Subject: Petrol-electric heavy-lift drone for our own crews

Hello,

We fly freight and firefighting supplies to places that trucks can't reach, and we build our own aircraft. We need a petrol-electric coaxial hexacopter: six arms with an upper and a lower rotor on each, and 4000 mm between opposite rotor axes, which our landing pads are marked for. We will build 40 a year.

It should carry 150 kg on a release hook under the belly and stay up for an hour with it. Our operating approval stops at 510 kg at take-off. Crews work outdoors in rain and dust, from -20 to 65 °C. The autopilot sets the aircraft down on firm, level ground at 0.5 m/s or less.

Between jobs each aircraft stands in a bay of 4 by 5 m with its propellers on. Two people must be able to get it in there, and ready to fly again, without tools.

People work close to it and loads hang over them. Apart from the emergency stop, no single blown fuse or failed switch may take away all lift. We want that stop both on the aircraft and by radio, and it must work even if the flight electronics have hung.

This is a premium machine: we will pay for low weight and for safety, but not for looks. Our workshop is a welding and machining shop. Forty a year will pay for simple forming tools, but not for injection moulds or press tools, and we have no furnace large enough to heat-treat a welded frame.

Please send us a layout with its reasoning, and tell us plainly where it falls short.

Regards,
Fleet engineering

## Design

**What 510 kg asks of twelve rotors**

Each rotor carries 510 / 12 = 42.5 kg in a hover. Opposite axes at 4000 mm put neighbouring axes 2000 mm apart. I choose 1626 mm propellers, which leaves about 350 mm between discs at the closest. The ideal hover power over six disc areas (12.5 m²) is 64 kW; at about 75 per cent overall efficiency that is some 86 kW. Power rises as the diameter falls, so 1400 mm propellers would take all of a 100 kW generator.

At 1900 rpm, 86 kW / 12 is at most 36 N m a rotor, against 40 rated and 80 peak from a direct-drive outrunner. A gearbox would allow a smaller motor, but adds twelve sets of gears to lubricate and inspect. I estimate the drives' peak at 106 kgf, so if one stops, its partner should briefly carry the arm's 85 kg. Both drives of an arm at that peak, 2.08 kN, are the structure's load case.

Drag alone gives weak yaw control. Each motor therefore leans 3° across its arm: 417 N × sin 3° × 2 m adds 44 N m to the 36 N m of drag, for 0.14 per cent of the lift. The motor posts are alike at both ends, so one milled piece gives every lean.

**Arms around a long engine bay**

Engine, generator and radiator in line need a bay about 1100 mm long between rails 660 mm apart. I point one arm straight out on each side and send four over the corners, so every arm has a rail under its strut. Turned by 30°, two arms would land on the middle of a 600 mm cross member instead.

All six arms lift together, so their struts take the lift down to the rails and the hub takes mainly bending. At the strut this is 2.08 kN × 1.11 m = 2.3 kN m, less about 0.4 for the arm's own inertia at 2.5 g. An 80 × 3 stub has a section modulus of 13.5 cm³, which gives 141 MPa in the plain tube. Titanium grade 2 yields at 275 and keeps that at a weld. Welded 6061 falls to about 120 without a new heat treatment, which this shop can't give, so aluminium frames lose. The corner struts are short and stiff and draw more bending into their joints; those stubs have 4 mm walls.

The hub is a ring of 268 × 12 tube, 100 high. Six moments of 1.9 kN m turn its section with 6 × 1.9 / 2π = 1.8 kN m, or 91 MPa in the plain wall. Through the two holes for the signal cables it reaches 178; an 8 mm wall would reach 267, close to yield. The 4 mm floor welded under the ring helps.

**Folding without loading the latch**

The flying span is 5.63 m, so the arms must fold or come off. Taken off, each is a load of about 19 kg to carry and store. Folding upward needs the pin on top, and thrust would then pull the joint open with 2.08 kN × 0.94 m = 1.96 kN m, some 20 kN on a latch.

I put the pin 42 mm under the tube's axis and fold downward. Thrust presses the faces together, and the 12 mm stainless pin takes the reaction in double shear: 1.96 kN m over about 65 mm is 30 kN, or 133 MPa, against about 200 at shear yield even for annealed 420 steel. The latch holds only the arm's weight on the ground: 140 N m over 98 mm, or 1.4 kN. Where its hook bears on the lip's upper edge, 2 mm above the lever's pivot, that load pulls it shut. A spring and a ball lock pin back it up.

The side arms hang at 90°, with their blades about 80 mm off the ground. At 90° a corner arm's lower propeller would end inboard of the leg and have to pass through it, so the corner arms stop at 50°. A slotted quadrant on each hinge sets the stop and takes the lock pin in both positions.

**Two frames, so the engine can come out**

Engine, coupling and generator weigh about 112 kg and reach up between the rails to just under the hub. In a single welded frame they would be trapped. The frame therefore splits at 855 mm height: undercarriage below, arm truss above, joined by eight M8 × 100 bolts through crush sleeves. The set stands on three brackets and six rubber mounts.

Sprung legs would add weight and moving parts for a 0.5 m/s touchdown, so the skids are rigid. I design for 2 g, or 2.5 kN a leg, which assumes some 13 mm of give in legs and ground.

**Two sources on one bus**

The generator feeds a 400 V bus in the hub through a rectifier with its own fuse. A 370 V, 9 Ah battery feeds the same bus through its own fuse and contactors. If the engine stops, 3.3 kWh at 86 kW gives at most 2.3 minutes to land, at 232 A through a 300 A fuse. Each motor has a 50 A fuse; hover takes about 18 A.

The stop is wired. One loop holds the contactors, the other ignition and fuel pump. Each runs through a radio stop receiver of its own, and both through a button and a service plug. No flight controller is in either loop.

Each arm's leads run in one jacket, coiled in the stub so that it pays out as the arm folds, to a keyed plug at the hinge.

**Petrol above, heat below**

The tank sits on the deck under the canopy, away from the exhaust, in a stainless drip tray that is also the firewall. A moulded ring seals it to the canopy's filler well, so spilt petrol drains through the tray to below the keel. The engine's jacket has the large radiator to itself; a second, cooler loop serves rectifier, generator and charge air.

**Making forty a year**

- Frame tubes are sawn, coped or bent, and TIG-welded in jigs. Most closed tubes have 4 mm vents for the purge gas.
- Hinge halves are milled from 7075-T6, identical for left and right arms.
- Deck, lids, trays and brackets are laser-cut, and folded or welded where needed.
- Canopy (ASA) and electrical covers (PP) are vacuum-formed over simple tools, which asks for draft and rounded edges. The HDPE tank is rotationally moulded.
- Engine, generator, battery, radiators, speed controllers, motor kits, bearings and propellers are bought.

**Assembly and service**

The undercarriage takes the cooler, radiator and generating set from above. The truss is bolted on, then come battery tray, bus, arms and deck. The hub is wired through a hatch in the deck, then closed; tank, canopy and propellers go on last. The price is that canopy, tank and drip tray must come off to reach a motor fuse.

**Check against the brief**

- Payload of 150 kg within 510 kg: missed. The budget is 330 kg dry, and my estimate is about 369. With 23 kg of fuel, 118 kg remain. A full hour with 150 kg asks for 510 − 150 − 27 = 333 kg dry, 36 less than my estimate, and the corner gussets and larger radiators named below add to that. Would you pay for a lighter generating set, which must lose nearly a third of its 112 kg and is still to be found, or accept somewhat less than 115 kg? The hook itself is rated for 500 kg, against 150 × 2.5 = 375 kg at peak thrust.
- One hour: missed. At about 27 kg/h, 23 kg lasts some 50 minutes. A larger tank would only take more payload. Once the weight is saved, it and the canopy close above it must still grow to hold 27 kg.
- 4000 mm between axes: met, at 2 × 2000 mm.
- Bay of 4 by 5 m, no tools: met for size and folding, at about 3.4 by 4.2 m. Lowering an arm takes about 150 N at the rotors.
- Two people to get it in there: missed. It weighs about 369 kg dry and has no wheels, so it needs a trolley with a hand-pumped lift. That is still to be designed: it must go between the skids before the arms come down, and lift at the keels, clear of the hook.
- -20 to 65 °C: missed at the hot end, not shown at the cold one. I estimate that the radiator holds hover power to 40 °C; above that the engine is held back and the payload must shrink. At 65 °C, with coolant at about 105 °C, 86 × 40 / 65 = 53 kW are left; without payload the aircraft weighs 369 + 23 = 392 kg and needs 86 × (392 / 510)^1.5 = 58 kW, so it must stay on the ground. Both radiators and their fans must be sized anew for 65 °C, at a cost in weight, and the battery needs cells rated for that heat; whether the bay holds the larger radiators must be checked. At -20 °C the battery may not give its 232 A, and a blown rectifier fuse could then take all lift: it needs cells rated for that cold, or a heater, which isn't in the model.
- Rain and dust: to be tested.
- Touchdown at 0.5 m/s: to be tested. A harder landing bends the legs.
- No single fuse or switch takes all lift: not shown at -20 °C, where the battery may fail to carry the aircraft; otherwise met for power by the two sources, though the battery alone gives at most 2.3 minutes to land. For control there are two flight controllers with a fuse each; the standby's takeover by CAN must be tested before the first flight.
- Stop on board and by radio, independent of the flight electronics: met by radio, open on board. Is a button for standing rotors enough for you, or must it be within reach from outside the discs? It can't be reached safely while the rotors turn, so then only the radio serves, and everyone working near the aircraft carries a transmitter, with a guarded button because a stray press in flight drops the aircraft. A false trip of a shared receiver would also stop everything, so each loop has its own, and one false trip leaves a source running. So would a receiver that fails to hear the stop, which is why both are tested before each flight.
- Forty a year without injection moulds or press tools: met.
- Cost: not costed.

The frame's weak spots are local. At peak thrust I estimate 178 MPa through the hub's signal holes, where an 8 mm wall would reach 267, plus a peak at their edges that is still to be worked out, and 400 where a corner strut meets its stub, which is above yield. So is the edge of the 4 mm hole under each stub: a small hole triples the plain tube's 141 MPa to about 420, or to about 330 in the corner stubs' 4 mm walls. That hole must move to the tube's side, where bending hardly loads it. The corner joints need gussets, sized to stay below yield with room for the error in these estimates; they add weight. The hinge leaves only 26 mm of stub for them outboard of the strut, and a gusset's toe makes a stress peak of its own, so their shape must come from a finite-element analysis. These places need strain gauges and a fatigue test before anyone stands under a load.

The model that follows doesn't have the gussets yet, nor the trolley, the larger tank and canopy, and the larger radiators. Please don't release it for building until the corner joints have their gussets and the holes under the stubs have moved.

design.py (build123d, millimetres) builds the pieces and their assembly, and ends with product, the parts list, where each made piece names the folder of its shop programs. Its other words: bodies: what moves as one, the first standing still; joins: how the copies of a body hold; joints: a tree, each at 0 in the pose drawn; stops: copies that meet at the end of a range; springs: their two ends; cables: drawn only; order: each copy with the way it comes from, and how far; show: about six seconds of the product at work; yearly: how many are made in a year; spec: the ratings, loads, sizes and flows of such a product; drives: what moves each axis; tools: tool points with their payload; balances: it walks, flies, swims or balances; tolerances: datums, sizes and fits that matter, by piece. Part 1 of 5:

FILE: design.py
"""Petrol-electric heavy-lift multirotor: six folding arms, twelve coaxial rotors. The skids run along y, nose at +y."""
import functools
import math

from build123d import *


# ---- Layout
ARMS, ROTOR_R, HINGE_R, ARM_Z = 6, 2000, 1060, 1156
BEARINGS = [360 / ARMS * k for k in range(ARMS)]
CANT = 3  # each motor leans across its arm, the way that adds to its yaw
BLADE_BEARINGS = [96, 85, 135, 150, 33, 35, 88, 94, 146, 155, 26, 34]

# ---- Centre truss
STUB, RING, SIDE_STRUT, CORNER_STRUT, HUB = (80, 3), (55, 1.5), (55, 2.5), (55, 4), (268, 12)
CORNER_STUB = (STUB[0], 4)  # a thicker wall under the short, steep struts
NODE_R, HUB_H, FLOOR_D, FLOOR_T = 890, 100, 270, 4
HUB_Z, DECK_Z, HUB_INNER_R = ARM_Z - HUB_H / 2, ARM_Z + HUB_H / 2, HUB[0] / 2 - HUB[1]
FEEDS = (270, 150)  # the bearings at which the battery's and the rectifier's cables enter the hub
HUB_GLANDS = [(FEEDS[0], 36), (FEEDS[0], 80), (FEEDS[1], 38), (FEEDS[1], 64), (90, 54), (90, 82)]  # bearing and height: plus and minus of each feed, then the signals
RAIL, KEEL, HOOK_TIE, BOX_R = (60, 40, 1.5), (60, 30, 1.5), (60, 30, 2), 3
RAIL_X, RAIL_L, SPLIT_Z, CROSS_Y, CAP_T = 330, 1300, 855, 590, 1.5
RAIL_TOP, RAIL_FOOT = SPLIT_Z + RAIL[1], SPLIT_Z - RAIL[1]
BOLT_YS, SLEEVE_D, VENT_D, WELD_PLAY = (-510, -170, 170, 510), 16, 4, 0.1
SIDE_RUN, SIDE_DROP = NODE_R - RAIL_X - RAIL[0] / 2, ARM_Z - RAIL_TOP
CORNER_RUN = NODE_R - RAIL_X / math.cos(math.radians(60))
RELIEF_R, STRUT_TOE, NOTCH_REACH = 7.5, 48, 55
BOSSES = {6: (18, 10, 14, 8), 8: (22, 5, 16, KEEL[1])}  # thread: collar diameter and height, spigot diameter and length
BOSS_THREAD = 25  # a longer boss is drilled clear behind its thread

# ---- Undercarriage
SKID, LEG, BRACE, KNEE, HANGER = (45, 2), (40, 2), (35, 1.5), (20, 1.5), (45, 1.5)
SHOE_D, SHOE_YS, SHOE_END_D = 54, (845, 1085), 47  # a sleeve shrunk on each skid's tail; it narrows past the tube's end
SKID_X, SKID_Z, SKID_TAIL, SKID_NOSE, SKID_BEND, SKID_RISE = 705, SHOE_D / 2, 1045, 1085, 100, 65
LEG_FOOT, LEG_HEAD = Vector(SKID_X, 810, SKID_Z), Vector(RAIL_X, 580, RAIL_FOOT)
LEG_WAY = (LEG_HEAD - LEG_FOOT).normalized()
BRACE_Z, KNEE_REACH = 400, 90
BRACE_END = LEG_FOOT + LEG_WAY * ((BRACE_Z - SKID_Z) / LEG_WAY.Z)
BRACE_ANGLE = math.degrees(math.acos(-LEG_WAY.X))  # between brace and leg, above the brace
KEEL_X, KEEL_TOP, HANGER_Y = 210, BRACE_Z + KEEL[1] / 2, 310
LUG_T, LUG_R, LASHING_LUG, LUG_AT = 3, 7, (40, 32, 14, 16), 45  # width, height, hole and its height

# ---- Folding joint: x outward from the pin, z up from the tube's axis
ARM_TUBE, SLEEVE_OD, SOCKET, SOCKET_PLAY, WAY_D = (80, 3), 90, 80, 0.4, 60
BLOCK_W, BLOCK_TOP, BLOCK_FOOT, BLOCK_R, BLOCK_BACK, BUTT_X = 92, 46, -54, 12, -34, 30
PIN_D, PIN_Z, FOLD = 12, -42, 90
CORNER_FOLD = 50  # with all six arms down and their propellers on, every blade keeps 70 from its neighbours, the legs and the skids
QUADRANT_T, QUADRANT_GAP, QUADRANT_R, QUADRANT_HUB, QUADRANT_TOP, QUADRANT_RUNOUT = 6, 0.5, 74, 12, 38, 9  # on the flank toward the nose
QUADRANT_SCREWS, QUADRANT_HOLE, QUADRANT_THREAD = [(36, -30), (36, 30)], 6.4, 12
STOP_AT, STOP_SCREW, STOP_PLAY = (20, 0), (10, 10, 8, 13), 0.2  # ISO 7379: shoulder and its length, thread and its length
LOCK_AT, LOCK_PIN, LOCK_BORE, LOCK_EYE = (20, 19), (8, 43), 8.1, 8.5  # the pin that locks the arm spread or folded
CONNECTOR_THREAD, WAY_EDGE, LEAD_IN = 36, 2, 0.8
KNUCKLE_W, KNUCKLE_R, FORK_PLAY, FORK_TOP, FORK_R = 44, 11, 0.2, -24, 7.5
FORK_FLOOR = -KNUCKLE_R - 1  # the knuckle turns clear of it
BUSH_OD, BUSH_L, CLIP_GROOVE, CLIP_T = 14, 15, 10, 1.2
ROOT_END, FLANGE_X, TIP_END = -142, 42, 130
ROOT_LOCKS, TIP_LOCKS, ROOT_LUGS, TIP_LUGS = (-128, -95), (78, 111), (-124, -89), (87, 122)
RIB_W, RIB_FILLET, CLAMP_Z, CLAMP_R, SCALLOP_R, SEAT_Y, SEAT_D = 28, 9.5, -53, 7, 7.5, 13, 10
SLIT_W, SLIT_SAW, SLIT_Z, SLIT_SHORT = 2, 63, -69, 38
LIP_X, LIP_W, LIP_TOP, LIP_RAMP = 22, 24, 56, 5  # the lip that the hook drops behind
HOOK_BITE = 7  # the lip's edge bears above the lever's pivot, so the arm's weight pulls the hook shut
HOOK_TOP, ADJUSTER_XS, ADJUSTER_L = 76, (14, 28), 8  # two set screws rock the hook on its dowel until the joint has no play
PAD_W, PIVOT, PIVOT_LUG, DOWEL_D = 32, (70, 54), (14, 11.8, 60), 6
LEVER_W, LEVER_SLOT, LEVER_LIFT, HOOK_PIN, HOOK_ROOF, LEVER_ROOF = 24, 12, 11, (20, 69), 77, 66
LEVER_NOSE, LEVER_TAIL, LEVER_FOOT, LEVER_HEEL = (10, 86), (170, 64), (33, 41), (122, 62, 6)
HEEL_HOLE = 3
SPRING_X, SPRING_D, SPRING_WIRE, SPRING_FOOT, SPRING_TOP, SPRING_FREE = 120, 10, 1, 44, 67, 30
TIP_TUBE_X, SLEEVE_WALL, LOCK_HOLE = TIP_END - SOCKET, (SLEEVE_OD - ARM_TUBE[0]) / 2, 5.5
PIVOT_PLAY, DOWEL_PRESS = 0.2, 0.02

# ---- Head: x outward from the rotor axis
FOOT_L, FOOT_Z, FOOT_TOP, POST_H, NECK_D, NECK_W, NECK_WALL, POST_FLOOR, POCKET_R = 108, 12, 55, 118, 84, 52, 4, 8, 10
PLATE_T, PLATE_H, PLATE_BACK, PLATE_R = 3, 114, -65, 5
POST_SCREWS, POST_SCREW_Z, HEAD_LOCKS, FACE_SCREW = (-46, 0, 46), 47, (-40, 40), (18, 46)
MOTOR_BOLTS, SPIGOT_D, SPIGOT_H, DRAIN_D = (54, 28), 46, 3, 30
CROSS_PIN, CROSS_PIN_HOLE, CROSS_PIN_THREAD = (10, ARM_TUBE[0]), 10.1, 11  # it passes through both walls of the tube and takes a head lock screw at each end
EARTH_GROMMET = (8, 4, 11, 1.5, 3)  # lets a motor's bonding lead out of the tube into its post
POST_THREADS, FOOT_THREAD, SHAFT_THREAD = {6: 11, 5: 9}, 14, 17  # depths

# ---- Speed controllers and their clamps
ESC_R, ESC_Y, ESC_L, ESC_H, ESC_T, ESC_BASE, ESC_WALL = 1648, 55, 187, 90, 57, 3, 2.5
ESC_FINS, ESC_PITCH, ESC_GAP, ESC_FIN_H, ESC_SEAM_Z = 11, 8, 4.5, 10, 31
ESC_GLAND_Y, ESC_GLAND_ZS, ESC_GLAND_L, ESC_SCREW = 42, (-25, 0, 25), 17, (100, 38)
BAND_W, BAND_T, BAND_GAP, EAR_T, EAR_Z, EAR_TOP, BAND_PAD, BAND_WEB, BAND_FILLET = 10, 3, 1, 6, 49.5, 54, (6, 86), 36, 3.2
EXIT_R, GROMMET_BARB, GROMMET = 1500, 0.7, (20, 15, 25, 2, 3)  # hole, bore, flange diameter and thickness, panel
HUB_GROMMET, PORT_GROMMET, ARM_CABLE_D = (*GROMMET[:4], HUB[1]), (25, 19, 31, 2, HUB[1]), 18
WRAP_R, WRAP_W, WRAP_T, LEAD_D, THIN_LEAD_D = 1845, 50, 0.5, 5, 3
MOTOR_LEADS = [(20, -12, THIN_LEAD_D), *[(ESC_GLAND_Y, z, LEAD_D) for z in ESC_GLAND_ZS]]  # gland and diameter: the Hall sensors' lead, and three phases

# ---- Motor: z from its foot toward the propeller
MOTOR_D, CAN_ID, CAN_Z, CAN_TOP, CAP_TOP, PROP_SEAT = 166, 161, 22, 72, 88, 92
BOSS_H, CONE_D, CONE_Z, RIM_Z, RIM_W = 4, 100, 18, 21, 3
VENTS, VENT_RS, VENT_RIB, VENT_FILLET = 30, (55, 78), 3.5, 3.2
SEAT_D_STATOR, STACK_Z, STACK_H, BASE_TOP = 104, 28, 36, 68
SPOKES, WINDOW_RS, SPOKE_T, WINDOW_FLOOR, WINDOW_FILLET, WEEP_R, WEEP_D = 6, (26, 48), 5, 23, 7.5, 44, 5
GUTTER_R, GUTTER_W, GUTTER_FLOOR = 30, 8, 12.5  # in a lower motor it leads the water from the post off the bearing, to a weep hole of its own
BEARING_BORE, BEARING_OD, BEARING_W, BEARING_ZS, SHOULDER_D = 20, 42, 12, (12, 50), 36  # 6004, clearance C3
JOURNAL_D, HOUSING_D = BEARING_BORE + 0.01, BEARING_OD + 0.01  # the middles of k6 and H7: the turning rings are tight, the standing ones slide
CIRCLIP_Z, CIRCLIP_D, CIRCLIP_T, CIRCLIP_SLOT = BEARING_ZS[1] + BEARING_W, 44.5, 1.75, 1.85  # DIN 472
SLOTS, POLES, STATOR_D, YOKE_D, TOOTH_W, MAGNET_ID, END_TURN = 36, 40, 150, 116, 5.5, 152, 5
MAGNET_OD, SPIGOT_ROOM = 159, 0.5  # the can is thicker behind the magnets, whose flux it returns, than at the cap's spigot
CAP_SPIGOT, CAP_PRESS, CAP_SKIN, CAP_HUB_D, CAP_RIM_ID, NOSE_D = 6, 0.08, 3, 66, 155, 27  # the spigot is knurled, and so is the shaft's seat in the cap
CAN_PIN, CAN_PINS, CAN_PIN_Z = (2.5, 5), 3, 69  # spring pins carry the torque from can to cap when the cold slackens the spigot
OUTLETS, OUTLET_Z, OUTLET_H, OUTLET_SAW, OUTLET_AT, VANE_T, VANE_FILLET = 12, 75.5, 7, 32, 88, 3, 5.5
HUB_BORE, HUB_PRESS, COLLAR_D, COLLAR_H, PILOT_H = 21, 0.05, 28, 6, 10
PROP_PCD, PROP_BOLTS, PROP_HUB_H, PROP_PLATE_D, PROP_PLATE_T = 50, 6, 20, 70, 4
PROP_D, PROP_PITCH = 1626, 508
# at even steps from the axis to the tip: leading edge, trailing edge, thickness, share of aerofoil in the section
BLADE = [(38, -38, 22, 0), (38, -38, 21.5, 0.08), (42, -58, 18, 0.55), (50, -85, 15, 0.9), (53, -92, 14, 1), (52, -90, 12.5, 1), (51, -86, 11.5, 1), (49, -81, 10.5, 1),
         (47, -76, 9.5, 1), (44, -71, 8.5, 1), (41, -66, 7.5, 1), (38, -61, 6.5, 1), (35, -56, 5.5, 1), (32, -51, 4.5, 1), (29, -46, 3.5, 1)]
# control points along the chord: place, thickness of the hub's slab, thickness of the aerofoil
BLADE_SECTION = [(0, 0.3, 0), (0.01, 1.25, 1), (0.2, 1, 1.55), (0.5, 0.9, 0.85), (0.8, 1, 0.5), (0.99, 1.25, 0.1), (1, 0.3, 0)]
BLADE_EDGE, TIP_R = 0.8, 55

# ---- Canopy: z from its rim
CANOPY_Z, CANOPY_W, CANOPY_L, CANOPY_H, CANOPY_T = 1203, 720, 1260, 186, 2.5
CROWN_ACROSS, CROWN_ALONG, CANOPY_CORNER, CANOPY_DRAFT, CANOPY_EDGE = 630, 2150, 90, 8, 10
TURRET_W, TURRET_H, TURRET_YS, TURRET_R, TURRET_DRAFT, TURRET_SLOPE = 232, 185, (-630, -170), 14, 12, 5
WELL_D, WELL_Z, OPENING_D = 290, 164, 240
DIMPLE_R, DIMPLE_D, NOTCH_X, NOTCH_W, NOTCH_BACK, RIM_R = 524, 38, 332, 32, 316, 8
RIM_CUT = (26, 12)  # under each side notch
POST_TALL, POST_SHORT, POST_THREAD, POST_HOLE, PLUG_Y, PLUG = 50, 15, 12, 7.5, -510, (48, 34)

# ---- Under the canopy
DECK_T, DECK_OUTLINE = 3, [(347, 40), (282, 475), (180, 595)]
DECK_TOP = DECK_Z + DECK_T
DECK_WINDOWS = [*[(x, y, 46, 150) for x in (-222, 222) for y in (-110, 130)], (0, 255, 280, 130), (0, -230, 280, 90)]
HATCH_D, LID_D, LID_PCD = 238, 304, 280  # the way in to every terminal of the hub
GASKET_T, GASKET_FITTED = 1.5, 1.25

# ---- Fuel
TANK, TANK_Y, TANK_R, TANK_FOOT_R, TANK_T, TANK_EDGE, TANK_ROOT = (500, 620, 110), 25, 45, 20, 3, 7, 2
FILLER, PUMP_NECK, NECK_PITCH, NECK_SEAL = (0, 66, 22, 46), (222, 110, 20, 84), 3, (2, 1.7)  # y, thread, height and bore of each spin-welded neck; a seal, free and fitted
NECK_FLANGE, NECK_SPIGOT = (6, 2.5), 3  # width and thickness; wall
DAM_RS, DAM_H, DAM_DRAFT, WELL_SEAL = (120, 148), 34, 3, (258, 278, 4.5)  # a moulded ring seals against the canopy's well, so rain and spilt petrol stay in it
SCUPPER_X, SCUPPER_D = -70, 30  # and fall through a tube in the tank into the drip tray
BEAD_X, BEAD_L, BEAD_R, BEAD_DEPTH = 122, 380, 30, 4
MAT, MAT_W, POT_D = (440, 570, 5), 60, 80  # a wicking mat reaches all four corners and keeps the pump's 0.5 L pot full
PAN_T, PAN_H, PAN_ROOM, PAN_FOOT, PAN_DRAINS, DRAIN_STUB = 0.5, 40, 6, 22, [(-235, -240), (-235, 270)], (10, 1, 25)  # the stainless drip tray is also the firewall
PAN = (TANK[0] + 2 * PAN_ROOM, TANK[1] + 2 * PAN_ROOM)
STRAP_X, STRAP_W, STRAP_T, STRAP_HOLE, LINER_T = 175, 25, 1, 13, 8  # the straps squeeze their liners to the room in the tray
PAN_PAD, TANK_PAD, BUFFER, BUFFER_Y = (25, 600, 5), (25, 560, 3), (PAN_ROOM, 60, 15), 200
TANK_Z = PAN_PAD[2] + PAN_T + TANK_PAD[2]

# ---- Electrics on the deck and in the hub
COVER, COVER_Y, HOOD, HOOD_Y = (300, 220, 86), -442, (320, 150, 48), 457  # inside: the cover of the 400 V parts, the hood of the flight controllers
HOOD_T, HOOD_R, HOOD_EDGE, HOOD_ROOT, HOOD_DRAFT, HOOD_FLANGE, HOOD_SCREW = 2, 20, 10, 5, 4, 16, 10.5
BOARD, BOARD_R, BOARD_X, BOARD_Y, BOARD_HOLES, DAMPER = (130, 90, 1.6), 3, 75, 467, (118, 78), (15, 15, 4, 10)
DRIVE_SOCKETS = [(s * (9 + 15 * (k % 3)), -38 + 9 * (k // 3)) for k in range(ARMS) for s in (1, -1)]
SOCKETS = {"12 V": (-57, 10), "Engine": (-58, -8), "Link 1": (-58, -22), "Link 2": (58, -8), "Hook": (58, 12), "Receiver 1": (-28, 38), "Radio": (0, 38), "Receiver 2": (28, 38)}
CONTACTOR_YS, STUD_X, STUD_H, STUD_THREAD = (-370, -440), 14, 5, 12  # minus, plus; the battery's side is the left
# units screwed to the deck from below: places, size, distance between their two screws
DECK_UNITS = {"Contactor": ([(0, y) for y in CONTACTOR_YS], (56, 56, 58), 36), "Precharge unit": ([(-100, PLUG_Y)], (60, 70, 32), 40), "Auxiliary fuse block": ([(0, PLUG_Y)], (110, 70, 40), 80),
              "Insulation monitor": ([(100, PLUG_Y)], (60, 70, 22), 40), "Converter": ([(-228, -378), (228, -378)], (80, 120, 34), 56), "Fuse box": ([(292, -130)], (56, 110, 36), 36),
              "Backup battery": ([(292, 130)], (56, 120, 42), 36), "Stop receiver": ([(285, 260), (285, -270)], (40, 60, 22), 22), "Satellite receiver": ([(-215, 420), (215, 420)], (70, 70, 22), 40),
              "Radio": ([(0, 572)], (70, 40, 20), 46)}
DECK_GLANDS = {**{f"{source} {pole}": (x, y) for source, x in (("battery", -100), ("bus", 100)) for pole, y in zip(("minus", "plus"), CONTACTOR_YS)},
               "cover left": (-132, -405), "cover right": (132, -405), "converter 1": (-195, -464), "converter 2": (195, -464), "interlock": (285, -215), "avionics": (278, 52), "bay": (308, 52), "stop": (276, 335),
               "primary": (-138, 398), "drives 1": (-50, 398), "drives 2": (-100, 398), "standby": (100, 398), "receiver 1": (-205, 492), "receiver 2": (205, 492), "radio": (70, 572),
               "pump": (-282, 120), "fuel": (-282, 155), "vent": (-282, 190)}
CARRIER_D, CARRIER_T, CARRIER_SCREWS, BUS_T, PLUS_D, MINUS_DS = 236, 15, 66, 6, 80, (190, 224)
FUSE_RS, FUSE_SPREAD, TAG_T, MINUS_R, RETURN_SPREAD = (28, 79), 15, 0.8, 103, 20
TERMINAL, TERMINAL_R, FEED_POST = 12, 3, (8.5, 16, 14)  # a copper block under each fuse's outer end; the posts lift the feeds' lugs over the fuses
POWER_LUG, RING_LUG = (8.4, 18.5, 2.6, 12.4, 37), (4.3, 9.5, 1, 6.7, 8.3)  # hole, palm's width and thickness, barrel, and its reach from the hole

# ---- Bay
CRANK_Z, ENGINE_YS, BELL_Y, BELL_D, ENGINE_PAD_X = 630, (-420, 30), 110, 320, 135
ADAPTER_T, BELL_PCD, BELL_PILOT, GENERATOR_D, GENERATOR_PCD, GENERATOR_PILOT, GENERATOR_END = 15, 292, 262, 250, 216, 180, 370
MOUNT, MOUNT_Y, MOUNT_OUT, MOUNT_SPREAD = (40, 30, 8, 23), -60, KEEL_X - ENGINE_PAD_X, 110  # diameter, height, thread, stud
BRACKET_Z = KEEL_TOP + BOSSES[8][1] + MOUNT[1]
SOLE, UPRIGHT, WEB_T, UPRIGHT_BOLTS = (100, 170, 12), (80, 175, 10), 8, [(y, z) for y in (-24, 24) for z in (120, 165)]
TIE_YS, HOOK_SPREAD = (0, GENERATOR_END + MOUNT_OUT), 120
RADIATOR, RADIATOR_Y, RADIATOR_Z, RADIATOR_FOOT = (480, 40, 600), -535, 490, 50
RADIATOR_LUG, STAY_X, STAY_Y, STAY_Z = (24, 68, 8, 56), 226, LUG_T + RAIL[0] / 2 - CROSS_Y, RAIL_TOP + 22  # two lugs on the cross member steady its top
FAN_D, PLENUM_T, FAN_T = 460, 18, 32
# the second radiator, on the right of the generator: size, the middle of its foot, and the spread of its lugs
COOLER, COOLER_AT, COOLER_LUGS, COOLER_FAN_D = (40, 245, 380), (213, 158, 450), 130, 230
TRAY, TRAY_Y, TRAY_T, TRAY_LIP, TRAY_SCREW_YS = (700, 270), 195, 3, 24, (100, 290)
TRAY_Z = RAIL_TOP + BOSSES[6][1]
# units screwed to the tray: place, size, pattern of their four screws
TRAY_UNITS = {"Battery": ((90, 0), (340, 240, 115), (280, 180)), "Rectifier": ((-155, 0), (190, 200, 70), (120, 160)), "Engine control unit": ((-272, -35), (40, 170, 62), (22, 140)),
              "Stop button": ((314, 30), (68, 68, 53), (44, 48))}
POWER_SOCKET, BUTTON_TRAVEL = (26, 18), 5

WASHER, COUNTERSINK, CLINCH = (8.4, 16, 1.6), 9, {4: (5.4, 7.9), 5: (6.4, 8.7)}  # a clinch nut's hole and body
PITCH = {4: 0.7, 5: 0.8, 6: 1, 8: 1.25, 10: 1.5, 20: 1.5, 36: 1.5}
TAP_DRILL = {4: 3.3, 5: 4.2, 6: 5, 8: 6.8, 10: 8.5, 36: 34.5}
CLEAR = {4: 4.5, 5: 5.5, 6: 6.6, 8: 9, 10: 11}
UP, DOWN = (Align.CENTER, Align.CENTER, Align.MIN), (Align.CENTER, Align.CENTER, Align.MAX)
X, Y, Z, SIDES = Vector(1, 0, 0), Vector(0, 1, 0), Vector(0, 0, 1), (1, -1)


# ======================================== Features
def facing(at, way):
    """A place whose z points along way: out of the face that a hole or screw enters."""
    return Plane(Vector(at), z_dir=Vector(way)).location


def lying(start, way, side):
    """A place whose x runs along way, with its y toward side."""
    return Plane(Vector(start), x_dir=Vector(way), z_dir=Vector(way).cross(Vector(side))).location


def polar(r, bearing, z=0):
    return Vector(r * math.cos(math.radians(bearing)), r * math.sin(math.radians(bearing)), z)


def corners(w, l, z=0):
    return [Vector(a * w / 2, b * l / 2, z) for a in SIDES for b in SIDES]


def drill(places, d, depth):
    with Locations(*places):
        Cylinder(d / 2, depth, align=DOWN, mode=Mode.SUBTRACT)


def tap_hole_depth(d, depth):
    return depth + 3 * PITCH[d]


def tap(places, d, depth):
    """Blind threads, drilled three pitches deeper."""
    drill(places, d, depth)
    drill(places, TAP_DRILL[d], tap_hole_depth(d, depth))


def lead_in(places, d, size):
    with Locations(*places):
        Cone(d / 2, d / 2 + size, size, align=DOWN, mode=Mode.SUBTRACT)


def rod(start, end, d, mode=Mode.ADD):
    with Locations(facing(start, Vector(end) - Vector(start))):
        Cylinder(d / 2, (Vector(end) - Vector(start)).length, align=UP, mode=mode)


def block(x, y, z, r=0, mode=Mode.ADD):
    """A box between the limits x, y and z, with upright corners of radius r."""
    w, l = x[1] - x[0], y[1] - y[0]
    with BuildSketch(Plane((sum(x) / 2, sum(y) / 2, z[0]))) as plan:
        RectangleRounded(w, l, r) if r else Rectangle(w, l)
    extrude(plan.sketch, z[1] - z[0], mode=mode)


def turned(points, axis=Axis.Z, mode=Mode.ADD):
    """Revolves a section of (radius, place along the axis)."""
    with BuildSketch(Plane.XZ if axis == Axis.Z else Plane.XY) as section:
        Polygon(*points, align=None)
    revolve(section.sketch, axis, mode=mode)


def sector(radii, count, rib, r):
    """One of count openings between spokes of even thickness, about +x."""
    half = 180 / count
    apex = polar(rib / 2 / math.sin(math.radians(half)), 0)
    with BuildSketch() as opening:
        Polygon(apex, apex + polar(2 * radii[1], -half), apex + polar(2 * radii[1], half), align=None)
        Circle(radii[1], mode=Mode.INTERSECT)
        Circle(radii[0], mode=Mode.SUBTRACT)
        fillet(opening.vertices().filter_by(lambda v: abs(v.Y) > 0.01), r)
    return opening.sketch


def folded(points, radii, t):
    """The section of a bent strip: its middle line runs through points at right angles, with these inside radii."""
    points = [Vector(p) for p in points]
    lefts = [Z.cross(b - a).normalized() for a, b in zip(points, points[1:])]
    shifts = [lefts[0], *(a + b for a, b in zip(lefts, lefts[1:])), lefts[-1]]
    turns = [a.cross(b).Z for a, b in zip(lefts, lefts[1:])]
    with BuildSketch(Plane.XZ) as section:
        with BuildLine():
            for s in SIDES:
                FilletPolyline(*[p + shift * (s * t / 2) for p, shift in zip(points, shifts)], radius=[r + t * (s * turn < 0) for r, turn in zip(radii, turns)])
            for k in (0, -1):
                Line(points[k] - shifts[k] * (t / 2), points[k] + shifts[k] * (t / 2))
        make_face()
    return section.sketch


# ======================================== Welded frames
def cope(tube, mate_d, angle, at=0, way=1):
    """Seen from above, the end of a tube along x that meets another through (at, 0). The bore's edge touches; the rest is the weld's V."""
    a, r = math.radians(angle), tube[0] / 2
    across = [(r + 1) * k / 10 for k in range(-10, 11)]
    return [(at + way * (y * math.cos(a) + math.sqrt((mate_d / 2) ** 2 - (r - tube[1]) ** 2 + y * y)) / math.sin(a), y) for y in across]


def notch(mate_d, angle, at=0):
    """A hole cutter's way across a mitred end, along the axis of the tube that it meets: place and diameter."""
    return facing(X * at + polar(NOTCH_REACH, angle), polar(1, angle)), mate_d


def coped_tube(tube, start, end, vent, notches=()):
    """A tube along x between two ends: each a cope, or the two points of a mitre. The vent lets the purge gas through."""
    xs = [p[0] for p in start + end]
    with BuildPart() as part:
        with BuildSketch(Plane.YZ.offset(min(xs) - 1)):
            Circle(tube[0] / 2)
            Circle(tube[0] / 2 - tube[1], mode=Mode.SUBTRACT)
        extrude(amount=max(xs) - min(xs) + 2)
        with BuildSketch():
            with BuildLine():
                for points in (start, end):
                    Spline(*points) if len(points) > 2 else Line(*points)
                Line(start[0], end[0])
                Line(start[-1], end[-1])
            make_face()
        extrude(amount=tube[0], both=True, mode=Mode.INTERSECT)
        drill([facing((vent, 0, -tube[0] / 2), -Z)], VENT_D, 2 * tube[1])
        for place, d in notches:
            drill([place], d, 2 * NOTCH_REACH)
    return part.part


def mitre(tube, at, angle=90):
    r = tube[0] / 2 + 1
    return [(at + y / math.tan(math.radians(angle)), y) for y in (-r, r)]


STUB_END = HINGE_R + ROOT_END + SOCKET
SIDE_L, SIDE_ANGLE = math.hypot(SIDE_RUN, SIDE_DROP), math.degrees(math.atan2(SIDE_DROP, SIDE_RUN))
CORNER_L, CORNER_ANGLE = math.hypot(CORNER_RUN, SIDE_DROP), math.degrees(math.atan2(SIDE_DROP, CORNER_RUN))
LEG_L, LEG_ANGLE = (LEG_HEAD - LEG_FOOT).length, math.degrees(math.acos(-LEG_WAY.Y))
KNEE_L = 2 * KNEE_REACH * math.cos(math.radians(BRACE_ANGLE / 2))
HANGER_RUN, HANGER_RISE = RAIL_X - KEEL_X, RAIL_FOOT - KEEL_TOP
HANGER_L, HANGER_ANGLE = math.hypot(HANGER_RUN, HANGER_RISE), math.degrees(math.atan2(HANGER_RISE, HANGER_RUN))
HUB_SADDLE = [(math.sqrt((HUB[0] / 2) ** 2 - y * y), y) for _, y in cope(STUB, HUB[0], 90)]
STUB_ENDS = HUB_SADDLE, mitre(STUB, STUB_END)
RING_ENDS = cope(RING, STUB[0], 60), cope(RING, STUB[0], 60, NODE_R, -1)
SIDE_ENDS = cope(SIDE_STRUT, STUB[0], SIDE_ANGLE), mitre(SIDE_STRUT, SIDE_L + STRUT_TOE)
CORNER_ENDS = cope(CORNER_STRUT, STUB[0], CORNER_ANGLE), mitre(CORNER_STRUT, CORNER_L, CORNER_ANGLE)
LEG_ENDS, LEG_NOTCHES = (mitre(LEG, 0, LEG_ANGLE), mitre(LEG, LEG_L + LEG[0])), [notch(SKID[0], LEG_ANGLE)]
BRACE_SEATS = [(LEG[0], BRACE_ANGLE, 0), (LEG[0], 180 - BRACE_ANGLE, 2 * BRACE_END.X)]
KNEE_SEATS = [(LEG[0], BRACE_ANGLE / 2, 0), (BRACE[0], 180 - BRACE_ANGLE / 2, KNEE_L)]
BRACE_ENDS, BRACE_NOTCHES = [mitre(BRACE, at, angle) for _, angle, at in BRACE_SEATS], [notch(*seat) for seat in BRACE_SEATS]
KNEE_ENDS, KNEE_NOTCHES = [mitre(KNEE, at, angle) for _, angle, at in KNEE_SEATS], [notch(*seat) for seat in KNEE_SEATS]
HANGER_ENDS = mitre(HANGER, 0, HANGER_ANGLE), mitre(HANGER, HANGER_L, HANGER_ANGLE)
VENT_X = 200


def locks(xs, d):
    return [facing((x, s * d / 2, 0), s * Y) for x in xs for s in SIDES]


def stub_holes(boss_r):
    return [(Pos(boss_r, 0, STUB[0] / 2), BOSSES[6][2]), *[(place, LOCK_HOLE) for place in locks([HINGE_R + x for x in ROOT_LOCKS], STUB[0])]]


def stub(tube, boss_r):
    with BuildPart() as part:
        add(coped_tube(tube, *STUB_ENDS, VENT_X))
        for place, d in stub_holes(boss_r):
            drill([place], d, 10)
    return part.part


def make_side_stub():
    return stub(STUB, NOTCH_X)


def make_corner_stub():
    return stub(CORNER_STUB, DIMPLE_R)


def make_ring_tube():
    return coped_tube(RING, *RING_ENDS, VENT_X)


def birds_mouth():
    """The bird's mouth that sits on the rail's edge, with a relief in its corner."""
    with BuildSketch() as mouth:
        with Locations(Pos(SIDE_L, 0) * Rot(0, 0, SIDE_ANGLE)):
            Rectangle(2 * RAIL[0], 2 * RAIL[1], align=(Align.MIN, Align.MAX))
            with Locations(polar(RELIEF_R - 0.2, -45)):
                Circle(RELIEF_R)
    return mouth.sketch


def make_side_strut():
    with BuildPart() as part:
        add(coped_tube(SIDE_STRUT, *SIDE_ENDS, VENT_X))
        extrude(birds_mouth(), SIDE_STRUT[0], both=True, mode=Mode.SUBTRACT)
    return part.part


def make_corner_strut():
    return coped_tube(CORNER_STRUT, *CORNER_ENDS, VENT_X)


def leg_place(sx, sy):
    return lying((sx * LEG_FOOT.X, sy * LEG_FOOT.Y, SKID_Z), (sx * LEG_WAY.X, sy * LEG_WAY.Y, LEG_WAY.Z), -sy * Y)


def leg_head(hand):
    """The rail's underside, seen from a leg."""
    return Plane(leg_place(hand, 1).inverse() * Pos(hand * LEG_HEAD.X, LEG_HEAD.Y, LEG_HEAD.Z))


def leg(hand):
    with BuildPart() as part:
        add(coped_tube(LEG, *LEG_ENDS, VENT_X, LEG_NOTCHES))
        split(bisect_by=leg_head(hand), keep=Keep.BOTTOM)
    return part.part


def make_right_hand_leg():
    return leg(1)


def make_left_hand_leg():
    return leg(-1)


def make_brace():
    return coped_tube(BRACE, *BRACE_ENDS, VENT_X, BRACE_NOTCHES)


def make_knee():
    return coped_tube(KNEE, *KNEE_ENDS, KNEE_L / 2, KNEE_NOTCHES)


def make_hanger():
    return coped_tube(HANGER, *HANGER_ENDS, VENT_X)


def make_skid():
    with BuildPart() as part:
        with BuildLine(Plane.YZ):
            run = Line((-SKID_TAIL, 0), (SKID_NOSE, 0))
            JernArc(run @ 1, run % 1, SKID_BEND, 90)
            Line((SKID_NOSE + SKID_BEND, SKID_BEND), (SKID_NOSE + SKID_BEND, SKID_BEND + SKID_RISE))
        with BuildSketch(Plane.XZ.offset(SKID_TAIL)):
            Circle(SKID[0] / 2)
            Circle(SKID[0] / 2 - SKID[1], mode=Mode.SUBTRACT)
        sweep()
    return part.part


def box_tube(size, length, holes):
    """Along x about its middle. holes: (x, diameter, side): 1 in the top wall, -1 in the bottom wall."""
    w, h, wall = size
    with BuildPart() as part:
        with BuildSketch(Plane.YZ):
            RectangleRounded(w, h, BOX_R)
            RectangleRounded(w - 2 * wall, h - 2 * wall, BOX_R - wall, mode=Mode.SUBTRACT)
        extrude(amount=length / 2, both=True)
        for x, d, side in holes:
            drill([facing((x, 0, side * h / 2), side * Z)], d, 2 * wall)
    return part.part


SLEEVE_HOLES = [(y, SLEEVE_D, s) for y in BOLT_YS for s in SIDES]
KEEL_BOSS_YS = [MOUNT_Y - MOUNT_SPREAD / 2, MOUNT_Y + MOUNT_SPREAD / 2, RADIATOR_Y + RADIATOR_FOOT]
TIE_L, CROSS_L, KEEL_L = 2 * KEEL_X - KEEL[0], 2 * RAIL_X - RAIL[0], 2 * BRACE_END.Y - BRACE[0] / 2
BOX_TUBES = {  # section, length, holes
    "upper_rail": (RAIL, RAIL_L, SLEEVE_HOLES + [(y, BOSSES[6][2], 1) for y in TRAY_SCREW_YS] + [(-BOLT_YS[0] / 2, VENT_D, -1)]),
    "lower_rail": (RAIL, RAIL_L, SLEEVE_HOLES + [(0, VENT_D, -1)]),
    "cross_member": (RAIL, CROSS_L, [(0, VENT_D, -1)]),
    "keel": (KEEL, KEEL_L, [(y, BOSSES[8][2], side) for y in KEEL_BOSS_YS for side in SIDES] + [(VENT_X, VENT_D, -1)]),
    "mount_tie": (KEEL, TIE_L, [(s * MOUNT_SPREAD / 2, BOSSES[8][2], side) for s in SIDES for side in SIDES] + [(0, VENT_D, -1)]),
    "hook_tie": (HOOK_TIE, TIE_L, [(s * HOOK_SPREAD / 2, BOSSES[8][2], side) for s in SIDES for side in SIDES] + [(0, VENT_D, -1)])}


def make_upper_rail():
    return box_tube(*BOX_TUBES["upper_rail"])


def make_lower_rail():
    return box_tube(*BOX_TUBES["lower_rail"])


def make_cross_member():
    return box_tube(*BOX_TUBES["cross_member"])


def make_mount_tie():
    return box_tube(*BOX_TUBES["mount_tie"])


def make_hook_tie():
    return box_tube(*BOX_TUBES["hook_tie"])


def make_keel():
    with BuildPart() as part:
        add(box_tube(*BOX_TUBES["keel"]))
        for s in SIDES:  # saddles on the braces
            rod((s * BRACE_END.Y, -KEEL[0], 0), (s * BRACE_END.Y, KEEL[0], 0), BRACE[0], Mode.SUBTRACT)
    return part.part


def make_rail_cap():
    with BuildPart() as part:
        with BuildSketch():
            RectangleRounded(RAIL[0] - 1, RAIL[1] - 1, BOX_R)
        extrude(amount=CAP_T)
    return part.part


def make_crush_sleeve():
    with BuildPart() as part:
        Cylinder((SLEEVE_D - WELD_PLAY) / 2, RAIL[1], align=UP)
        drill([Pos(0, 0, RAIL[1])], CLEAR[8], RAIL[1])
    return part.part


def boss(thread):
    collar, height, spigot, length = BOSSES[thread]
    with BuildPart() as part:
        Cylinder(collar / 2, height, align=UP)
        Cylinder((spigot - WELD_PLAY) / 2, length, align=DOWN)
        drill([Pos(0, 0, height)], thread, height + length)
        if height + length > BOSS_THREAD:
            drill([Pos(0, 0, height - BOSS_THREAD)], CLEAR[thread], length)
    return part.part


def make_small_boss():
    return boss(6)


def make_large_boss():
    return boss(8)


def lug(w, h, hole, at):
    with BuildPart() as part:
        with BuildSketch() as plan:
            Rectangle(w, h, align=(Align.CENTER, Align.MIN))
            fillet(plan.vertices().group_by(Axis.Y)[-1], LUG_R)
            with Locations((0, at)):
                Circle(hole / 2, mode=Mode.SUBTRACT)
        extrude(amount=LUG_T)
    return part.part


def make_lashing_lug():
    return lug(*LASHING_LUG)


def make_radiator_lug():
    return lug(*RADIATOR_LUG)


def hub_holes():
    ports = [(facing(polar(HUB[0] / 2, b, HUB_H / 2), polar(1, b)), PORT_GROMMET[0]) for b in BEARINGS]
    return ports + [(facing(polar(HUB[0] / 2, b, z), polar(1, b)), HUB_GROMMET[0]) for b, z in HUB_GLANDS]


def make_hub():
    with BuildPart() as part:
        with BuildSketch():
            Circle(HUB[0] / 2)
            Circle(HUB_INNER_R, mode=Mode.SUBTRACT)
        extrude(amount=HUB_H)
        for place, d in hub_holes():
            drill([place], d, HUB[1] + 2)
    return part.part


CARRIER_HOLES, EARTH_AT = [polar(CARRIER_SCREWS, b + 30) for b in BEARINGS[::2]], polar(CARRIER_SCREWS, 210)


def make_hub_floor():
    with BuildPart() as part:
        Cylinder(FLOOR_D / 2, FLOOR_T, align=UP)
        drill([Pos(p + Z * FLOOR_T) for p in CARRIER_HOLES], 4, FLOOR_T)
        drill([Pos(EARTH_AT + Z * FLOOR_T)], BOSSES[6][2], FLOOR_T)
        drill([Pos(polar(CARRIER_D / 2 - 2, b + 30, FLOOR_T)) for b in BEARINGS[1::2]], 2 * VENT_D, FLOOR_T)  # drains
    return part.part


# ======================================== Folding joint
def sleeve_section(pad):
    """Round, with the clamping rib below, and on the arm's half a flat pad for the latch above."""
    foot = CLAMP_Z - CLAMP_R
    with BuildSketch() as section:
        Circle(SLEEVE_OD / 2)
        Rectangle(RIB_W, -foot, align=(Align.CENTER, Align.MAX))
        fillet(section.vertices().filter_by(lambda v: foot + 1 < v.Y < -1), RIB_FILLET)
        if pad:
            reach = math.hypot(PAD_W / 2, BLOCK_TOP)
            touch = polar(SLEEVE_OD / 2, math.degrees(math.atan2(BLOCK_TOP, PAD_W / 2) - math.acos(SLEEVE_OD / 2 / reach)))
            Polygon((touch.X, touch.Y), (PAD_W / 2, BLOCK_TOP), (-PAD_W / 2, BLOCK_TOP), (-touch.X, touch.Y), align=None)
    return section.sketch


def scallops(lugs, shoulder, end):
    """Seen from the side, what is cut from the rib to leave two round lugs."""
    past = end + math.copysign(3 * SCALLOP_R, end)
    with BuildSketch() as cut:
        with Locations(((shoulder + past) / 2, -SLEEVE_OD / 2)):
            Rectangle(abs(past - shoulder), 4 * SCALLOP_R, align=(Align.CENTER, Align.MAX))
        with Locations(*[(x, CLAMP_Z) for x in lugs]):
            Circle(CLAMP_R, mode=Mode.SUBTRACT)
            Rectangle(2 * CLAMP_R, 2 * CLAMP_R, align=(Align.CENTER, Align.MIN), mode=Mode.SUBTRACT)
        fillet(cut.vertices().group_by(Axis.Y)[-1], SCALLOP_R)
    return cut.sketch


def slit_end(end):
    return end - math.copysign(SOCKET - SLIT_SHORT, end)


def sleeve(shoulder, end, lugs, lock_xs, pad):
    """The socket for a tube of 80, slit below and drawn shut by two M5 screws; four more pin the tube."""
    with BuildPart() as part:
        extrude(Plane.YZ.offset(shoulder) * sleeve_section(pad), abs(end - shoulder), dir=(math.copysign(1, end), 0, 0))
        extrude(Plane.XZ * scallops(lugs, shoulder, end), RIB_W, both=True, mode=Mode.SUBTRACT)
        with BuildSketch(Plane.XZ):
            with Locations((slit_end(end) + end / 2, SLIT_Z)):
                SlotCenterToCenter(abs(end), SLIT_SAW)
        extrude(amount=SLIT_W / 2, both=True, mode=Mode.SUBTRACT)
        for x in lugs:
            rod((x, SEAT_Y, CLAMP_Z), (x, RIB_W, CLAMP_Z), SEAT_D, Mode.SUBTRACT)
            rod((x, 0, CLAMP_Z), (x, RIB_W, CLAMP_Z), CLEAR[5], Mode.SUBTRACT)
            rod((x, 0, CLAMP_Z), (x, -RIB_W, CLAMP_Z), 5, Mode.SUBTRACT)
        drill(locks(lock_xs, SLEEVE_OD), 5, 10)
    return part.part


def socket(end, way_d):
    """The tube's bore with its lead-in, and the cable way behind it."""
    s, r = math.copysign(1, end), (ARM_TUBE[0] + SOCKET_PLAY) / 2
    with BuildSketch() as section:
        Polygon((end, 0), (end, r + 1), (end - s, r), (end - s * SOCKET, r), (end - s * SOCKET, way_d / 2), (BUTT_X, way_d / 2), (BUTT_X, 0), align=None)
    revolve(section.sketch, Axis.X, mode=Mode.SUBTRACT)


def block_section(foot, w=BLOCK_W):
    with BuildSketch() as section:
        with Locations((0, (BLOCK_TOP + foot) / 2)):
            RectangleRounded(w, BLOCK_TOP - foot, BLOCK_R)
    return section.sketch


def fork_section(grow=0):
    with BuildSketch() as section:
        with Locations((0, FORK_TOP + grow)):
            RectangleRounded(KNUCKLE_W + FORK_PLAY + 2 * grow, 2 * grow - BLOCK_FOOT, FORK_R + grow, align=(Align.CENTER, Align.MAX))
    return section.sketch


def flanks(points, w):
    """Places on both flanks of a hinge half, so that one piece serves the left and the right arms."""
    return [facing((x, s * w / 2, z), s * Y) for x, z in points for s in SIDES]


FLANGE_W, FLANK_WALL = BLOCK_W + 2 * QUADRANT_GAP, (BLOCK_W - WAY_D) / 2


def make_hinge_root():
    with BuildPart() as part:
        extrude(Plane.YZ.offset(BLOCK_BACK) * block_section(BLOCK_FOOT), BUTT_X - BLOCK_BACK)
        with BuildSketch(Plane.XZ):  # the cheeks are rounded, for the arm to swing past
            with Locations((BUTT_X, BLOCK_FOOT)):
                Rectangle(2 * BLOCK_R, 2 * BLOCK_R)
            with Locations((BUTT_X - BLOCK_R, BLOCK_FOOT + BLOCK_R)):
                Circle(BLOCK_R, mode=Mode.SUBTRACT)
        extrude(amount=BLOCK_W, both=True, mode=Mode.SUBTRACT)
        with BuildSketch(Plane.XZ):
            Polygon((LIP_X, BLOCK_TOP), (BUTT_X, BLOCK_TOP), (BUTT_X, LIP_TOP - LIP_RAMP), (BUTT_X - LIP_RAMP, LIP_TOP), (LIP_X, LIP_TOP), align=None)
        extrude(amount=LIP_W / 2, both=True)
        add(sleeve(BLOCK_BACK, ROOT_END, ROOT_LUGS, ROOT_LOCKS, False))
        socket(ROOT_END, WAY_D)
        lead_in([facing(X * BUTT_X, X)], WAY_D, WAY_EDGE)
        extrude(Plane.YZ.offset(FORK_FLOOR) * fork_section(), BUTT_X - FORK_FLOOR, mode=Mode.SUBTRACT)
        loft([Plane.YZ.offset(BUTT_X - LEAD_IN) * fork_section(), Plane.YZ.offset(BUTT_X) * fork_section(LEAD_IN)], mode=Mode.SUBTRACT)
        rod((0, -BLOCK_W, PIN_Z), (0, BLOCK_W, PIN_Z), PIN_D, Mode.SUBTRACT)
        drill(flanks([STOP_AT], BLOCK_W), STOP_SCREW[2], FLANK_WALL + 1)
        drill(flanks([LOCK_AT], BLOCK_W), LOCK_BORE, BLOCK_W / 2)
    return part.part


def make_hinge_tip():
    with BuildPart() as part:
        extrude(Plane.YZ.offset(BUTT_X) * block_section(PIN_Z - KNUCKLE_R, FLANGE_W), FLANGE_X - BUTT_X)
        with BuildSketch(Plane.XZ):
            with Locations((0, PIN_Z)):
                Circle(KNUCKLE_R)
                Rectangle(BUTT_X, 2 * KNUCKLE_R, align=(Align.MIN, Align.CENTER))
                Circle(BUSH_OD / 2, mode=Mode.SUBTRACT)
        extrude(amount=KNUCKLE_W / 2, both=True)
        add(sleeve(FLANGE_X, TIP_END, TIP_LUGS, TIP_LOCKS, True))
        lead_in(flanks([(0, PIN_Z)], KNUCKLE_W), BUSH_OD, LEAD_IN / 2)
        socket(TIP_END, CONNECTOR_THREAD)
        rod(X * BUTT_X, X * FLANGE_X, WAY_D, Mode.SUBTRACT)  # the arm's socket is screwed into the web behind this recess
        tap(flanks(QUADRANT_SCREWS, FLANGE_W), 6, QUADRANT_THREAD)
        with Locations((PIVOT[0], 0, BLOCK_TOP)):
            Box(PIVOT_LUG[0], PIVOT_LUG[1], PIVOT_LUG[2] - BLOCK_TOP, align=UP)
        rod((PIVOT[0], -PAD_W, PIVOT[1]), (PIVOT[0], PAD_W, PIVOT[1]), DOWEL_D + PIVOT_PLAY, Mode.SUBTRACT)
        drill([Pos(SPRING_X, 0, BLOCK_TOP)], SPRING_D + 1, BLOCK_TOP - SPRING_FOOT)
    return part.part


def about_pin(point, turn=0):
    """The point of the arm's half that comes to lie on a point of the root when the arm is folded by turn."""
    return Vector(0, PIN_Z) + Vector(point[0], point[1] - PIN_Z).rotate(Axis.Z, turn)


def quadrant_holes(fold):
    return [(Vector(0, PIN_Z), PIN_D + 0.1), *[(Vector(p), QUADRANT_HOLE) for p in QUADRANT_SCREWS], *[(about_pin(LOCK_AT, turn), LOCK_EYE) for turn in (0, fold)]]


def quadrant(fold):
    """It turns with the arm. The end of its slot is the fold's stop; the lock pin goes through one eye when the arm is spread, through the other when it is folded."""
    pin = Vector(0, PIN_Z)
    rim = [pin + (about_pin(LOCK_AT, turn) - pin) * 2 for turn in (0, fold / 2, fold + QUADRANT_RUNOUT)]
    with BuildPart() as part:
        with BuildSketch() as plan:
            with Locations(pin):
                Circle(QUADRANT_R)
            Polygon(pin, *rim, align=None, mode=Mode.INTERSECT)
            with Locations((FLANGE_X, QUADRANT_TOP)):
                Rectangle(FLANGE_X + QUADRANT_HUB, QUADRANT_TOP - PIN_Z + QUADRANT_HUB, align=(Align.MAX, Align.MAX))
            fillet(plan.vertices(), QUADRANT_T / 2)
            SlotArc(Edge.make_three_point_arc(*[about_pin(STOP_AT, turn) for turn in (-1, fold / 2, fold)]), STOP_SCREW[0] + STOP_PLAY, mode=Mode.SUBTRACT)
        extrude(amount=QUADRANT_T)
        for at, d in quadrant_holes(fold):
            drill([Pos(at + Z * QUADRANT_T)], d, QUADRANT_T)
    return part.part


def make_side_quadrant():
    return quadrant(FOLD)


def make_corner_quadrant():
    return quadrant(CORNER_FOLD)


PIN_HEAD, PIN_PLAY, PIN_GRIP, PIN_NOSE = (16, 3), 0.03, BLOCK_W + QUADRANT_GAP + QUADRANT_T + 0.2, 4


def pin_section():
    r, groove, end = (PIN_D - PIN_PLAY) / 2, PIN_GRIP + CLIP_T + 0.3, PIN_GRIP + PIN_NOSE
    return [(0, PIN_HEAD[1]), (PIN_HEAD[0] / 2 - 0.5, PIN_HEAD[1]), (PIN_HEAD[0] / 2, PIN_HEAD[1] - 0.5), (PIN_HEAD[0] / 2, 0), (r, 0), (r, -PIN_GRIP), (CLIP_GROOVE / 2, -PIN_GRIP),
            (CLIP_GROOVE / 2, -groove), (r, -groove), (r, 0.8 - end), (r - 0.8, -end), (0, -end)]


def make_hinge_pin():
    with BuildPart() as part:
        turned(pin_section())
    return part.part

def lever_outline():
    under = LEVER_TAIL[1] - 3
    with BuildSketch() as outline:
        Polygon(LEVER_NOSE, (LEVER_NOSE[0], under), (LEVER_FOOT[0], under), (LEVER_FOOT[0], BLOCK_TOP), (LEVER_FOOT[1], BLOCK_TOP), (LEVER_FOOT[1], under + 6), (PIVOT[0] - 7, under + 4), (PIVOT[0] - 7, PIVOT[1]),
                (PIVOT[0] + 7, PIVOT[1]), (PIVOT[0] + 7, under + 3), (LEVER_TAIL[0], under), LEVER_TAIL, align=None)
        with Locations(PIVOT):
            Circle(7)
        with Locations(LEVER_HEEL[:2]):  # the heel is the lever's stop
            Circle(LEVER_HEEL[2])
        fillet(outline.vertices().filter_by(lambda v: under - 0.5 < v.Y < under + 7 and LEVER_NOSE[0] < v.X < LEVER_TAIL[0]), 3.2)
    return outline.sketch


LEVER_SLOTS = [(SPRING_X + 4, LEVER_ROOF), (33, HOOK_ROOF)]  # centre of the round end, roof


def make_latch_lever():
    with BuildPart() as part:
        extrude(Plane.XZ * lever_outline(), LEVER_W / 2, both=True)
        for end, roof in LEVER_SLOTS:
            with BuildSketch(Plane.XY.offset(roof)):
                SlotCenterToCenter(2 * end, LEVER_SLOT)
            extrude(amount=-roof, mode=Mode.SUBTRACT)
        drill([facing((SPRING_X, 0, LEVER_ROOF), -Z)], SPRING_D + 1, SPRING_TOP - LEVER_ROOF)
        for x, z in (PIVOT, HOOK_PIN):
            rod((x, -LEVER_W, z), (x, LEVER_W, z), DOWEL_D - DOWEL_PRESS, Mode.SUBTRACT)
        drill(flanks([LEVER_HEEL[:2]], LEVER_W), HEEL_HOLE, LEVER_W / 2)
        drill([Pos(x, 0, LEVER_NOSE[1]) for x in ADJUSTER_XS], 4, LEVER_NOSE[1] - HOOK_ROOF)
    return part.part


HOOK_T = LEVER_SLOT - 0.2


def hook_outline():
    tip, throat = LIP_TOP - HOOK_BITE, LIP_TOP + 5
    with BuildSketch() as outline:
        Polygon((LEVER_NOSE[0] + 1, HOOK_TOP), (LEVER_NOSE[0] + 1, tip + 8), (LIP_X - 2, tip), (LIP_X, tip), (LIP_X, throat), (BUTT_X + 2, throat), (BUTT_X + 2, HOOK_TOP), align=None)
        fillet(outline.vertices().sort_by_distance((LIP_X, throat))[0], 3.2)
    return outline.sketch


def make_latch_hook():
    with BuildPart() as part:
        extrude(Plane.XZ * hook_outline(), HOOK_T / 2, both=True)
        rod((HOOK_PIN[0], -LEVER_W, HOOK_PIN[1]), (HOOK_PIN[0], LEVER_W, HOOK_PIN[1]), DOWEL_D + PIVOT_PLAY, Mode.SUBTRACT)
    return part.part


def make_latch_spring():
    return ring(SPRING_D - 2 * SPRING_WIRE, SPRING_D, SPRING_TOP - SPRING_FOOT)


# ======================================== Arm and head
HEAD_X, EXIT_X = ROTOR_R - HINGE_R, EXIT_R - HINGE_R
ARM_END = HEAD_X + FOOT_L / 2


def arm_holes():
    rows = [(TIP_LOCKS, LOCK_HOLE), ([HEAD_X + x for x in HEAD_LOCKS], CROSS_PIN_HOLE), ([EXIT_X], GROMMET[0])]
    return [(place, d) for xs, d in rows for place in locks(xs, ARM_TUBE[0])] + [(facing((HEAD_X, 0, s * ARM_TUBE[0] / 2), s * Z), EARTH_GROMMET[0]) for s in SIDES]


def make_arm_tube():
    with BuildPart() as part:
        with BuildSketch(Plane.YZ.offset(TIP_TUBE_X)):
            Circle(ARM_TUBE[0] / 2)
            Circle(ARM_TUBE[0] / 2 - ARM_TUBE[1], mode=Mode.SUBTRACT)
        extrude(amount=ARM_END - TIP_TUBE_X)
        for place, d in arm_holes():
            drill([place], d, 10)
    return part.part


def make_cross_pin():
    d, length = CROSS_PIN
    with BuildPart() as part:
        Cylinder(d / 2, length)
        chamfer(part.edges().filter_by(GeomType.CIRCLE), LEAD_IN / 2)
        tap([facing(Z * (s * length / 2), s * Z) for s in SIDES], 5, CROSS_PIN_THREAD)
    return part.part


def neck_section(inset):
    with BuildSketch() as section:
        Circle(NECK_D / 2 - inset)
        Rectangle(NECK_D + 2, NECK_W - 2 * inset, mode=Mode.INTERSECT)
        fillet(section.vertices().filter_by(lambda v: abs(v.Y) > 1), POCKET_R if inset else 3)
    return section.sketch


def post_side_holes():
    return [facing((x, s * ARM_TUBE[0] / 2, POST_SCREW_Z), s * Y) for x in POST_SCREWS for s in SIDES]


def post_end_holes():
    return [facing((a * FOOT_L / 2, b * FACE_SCREW[0], FACE_SCREW[1]), a * X) for a in SIDES for b in SIDES]


def make_motor_post():
    """Alike at both ends, so that one piece, turned or inverted, gives every lean."""
    lean = Plane(Rot(CANT, 0, 0))
    with BuildPart() as part:
        block((-FOOT_L / 2, FOOT_L / 2), (-ARM_TUBE[0] / 2, ARM_TUBE[0] / 2), (FOOT_Z, POST_H))
        split(bisect_by=lean.offset(FOOT_TOP), keep=Keep.BOTTOM)
        extrude(lean.offset(FOOT_TOP) * neck_section(0), POST_H - FOOT_TOP)
        extrude(lean * neck_section(NECK_WALL), POST_H - POST_FLOOR, mode=Mode.SUBTRACT)
        rod((-FOOT_L, 0, 0), (FOOT_L, 0, 0), ARM_TUBE[0], Mode.SUBTRACT)
        top = lean.offset(POST_H).location
        drill([top], SPIGOT_D, SPIGOT_H + 0.5)
        drill([top], DRAIN_D, POST_FLOOR)
        drill([top * Pos(p) for p in corners(*MOTOR_BOLTS)], CLEAR[6], POST_FLOOR)
        tap(post_side_holes(), 6, POST_THREADS[6])
        tap(post_end_holes(), 5, POST_THREADS[5])
    return part.part


def make_side_plate():
    with BuildPart() as part:
        with BuildSketch():
            with Locations(((PLATE_BACK + FOOT_L / 2) / 2, 0)):
                RectangleRounded(FOOT_L / 2 - PLATE_BACK, PLATE_H, 2)
            with Locations(*[(x, s * POST_SCREW_Z) for x in POST_SCREWS for s in SIDES]):
                Circle(CLEAR[6] / 2, mode=Mode.SUBTRACT)
            with Locations(*[(x, 0) for x in HEAD_LOCKS]):
                Circle(CLEAR[5] / 2, mode=Mode.SUBTRACT)
        extrude(amount=PLATE_T)
    return part.part


def make_face_plate():
    with BuildPart() as part:
        with BuildSketch():
            RectangleRounded(ARM_TUBE[0] + 2 * PLATE_T, PLATE_H, PLATE_R)
            with Locations(*corners(2 * FACE_SCREW[0], 2 * FACE_SCREW[1])):
                Circle(CLEAR[5] / 2, mode=Mode.SUBTRACT)
        extrude(amount=PLATE_T)
    return part.part
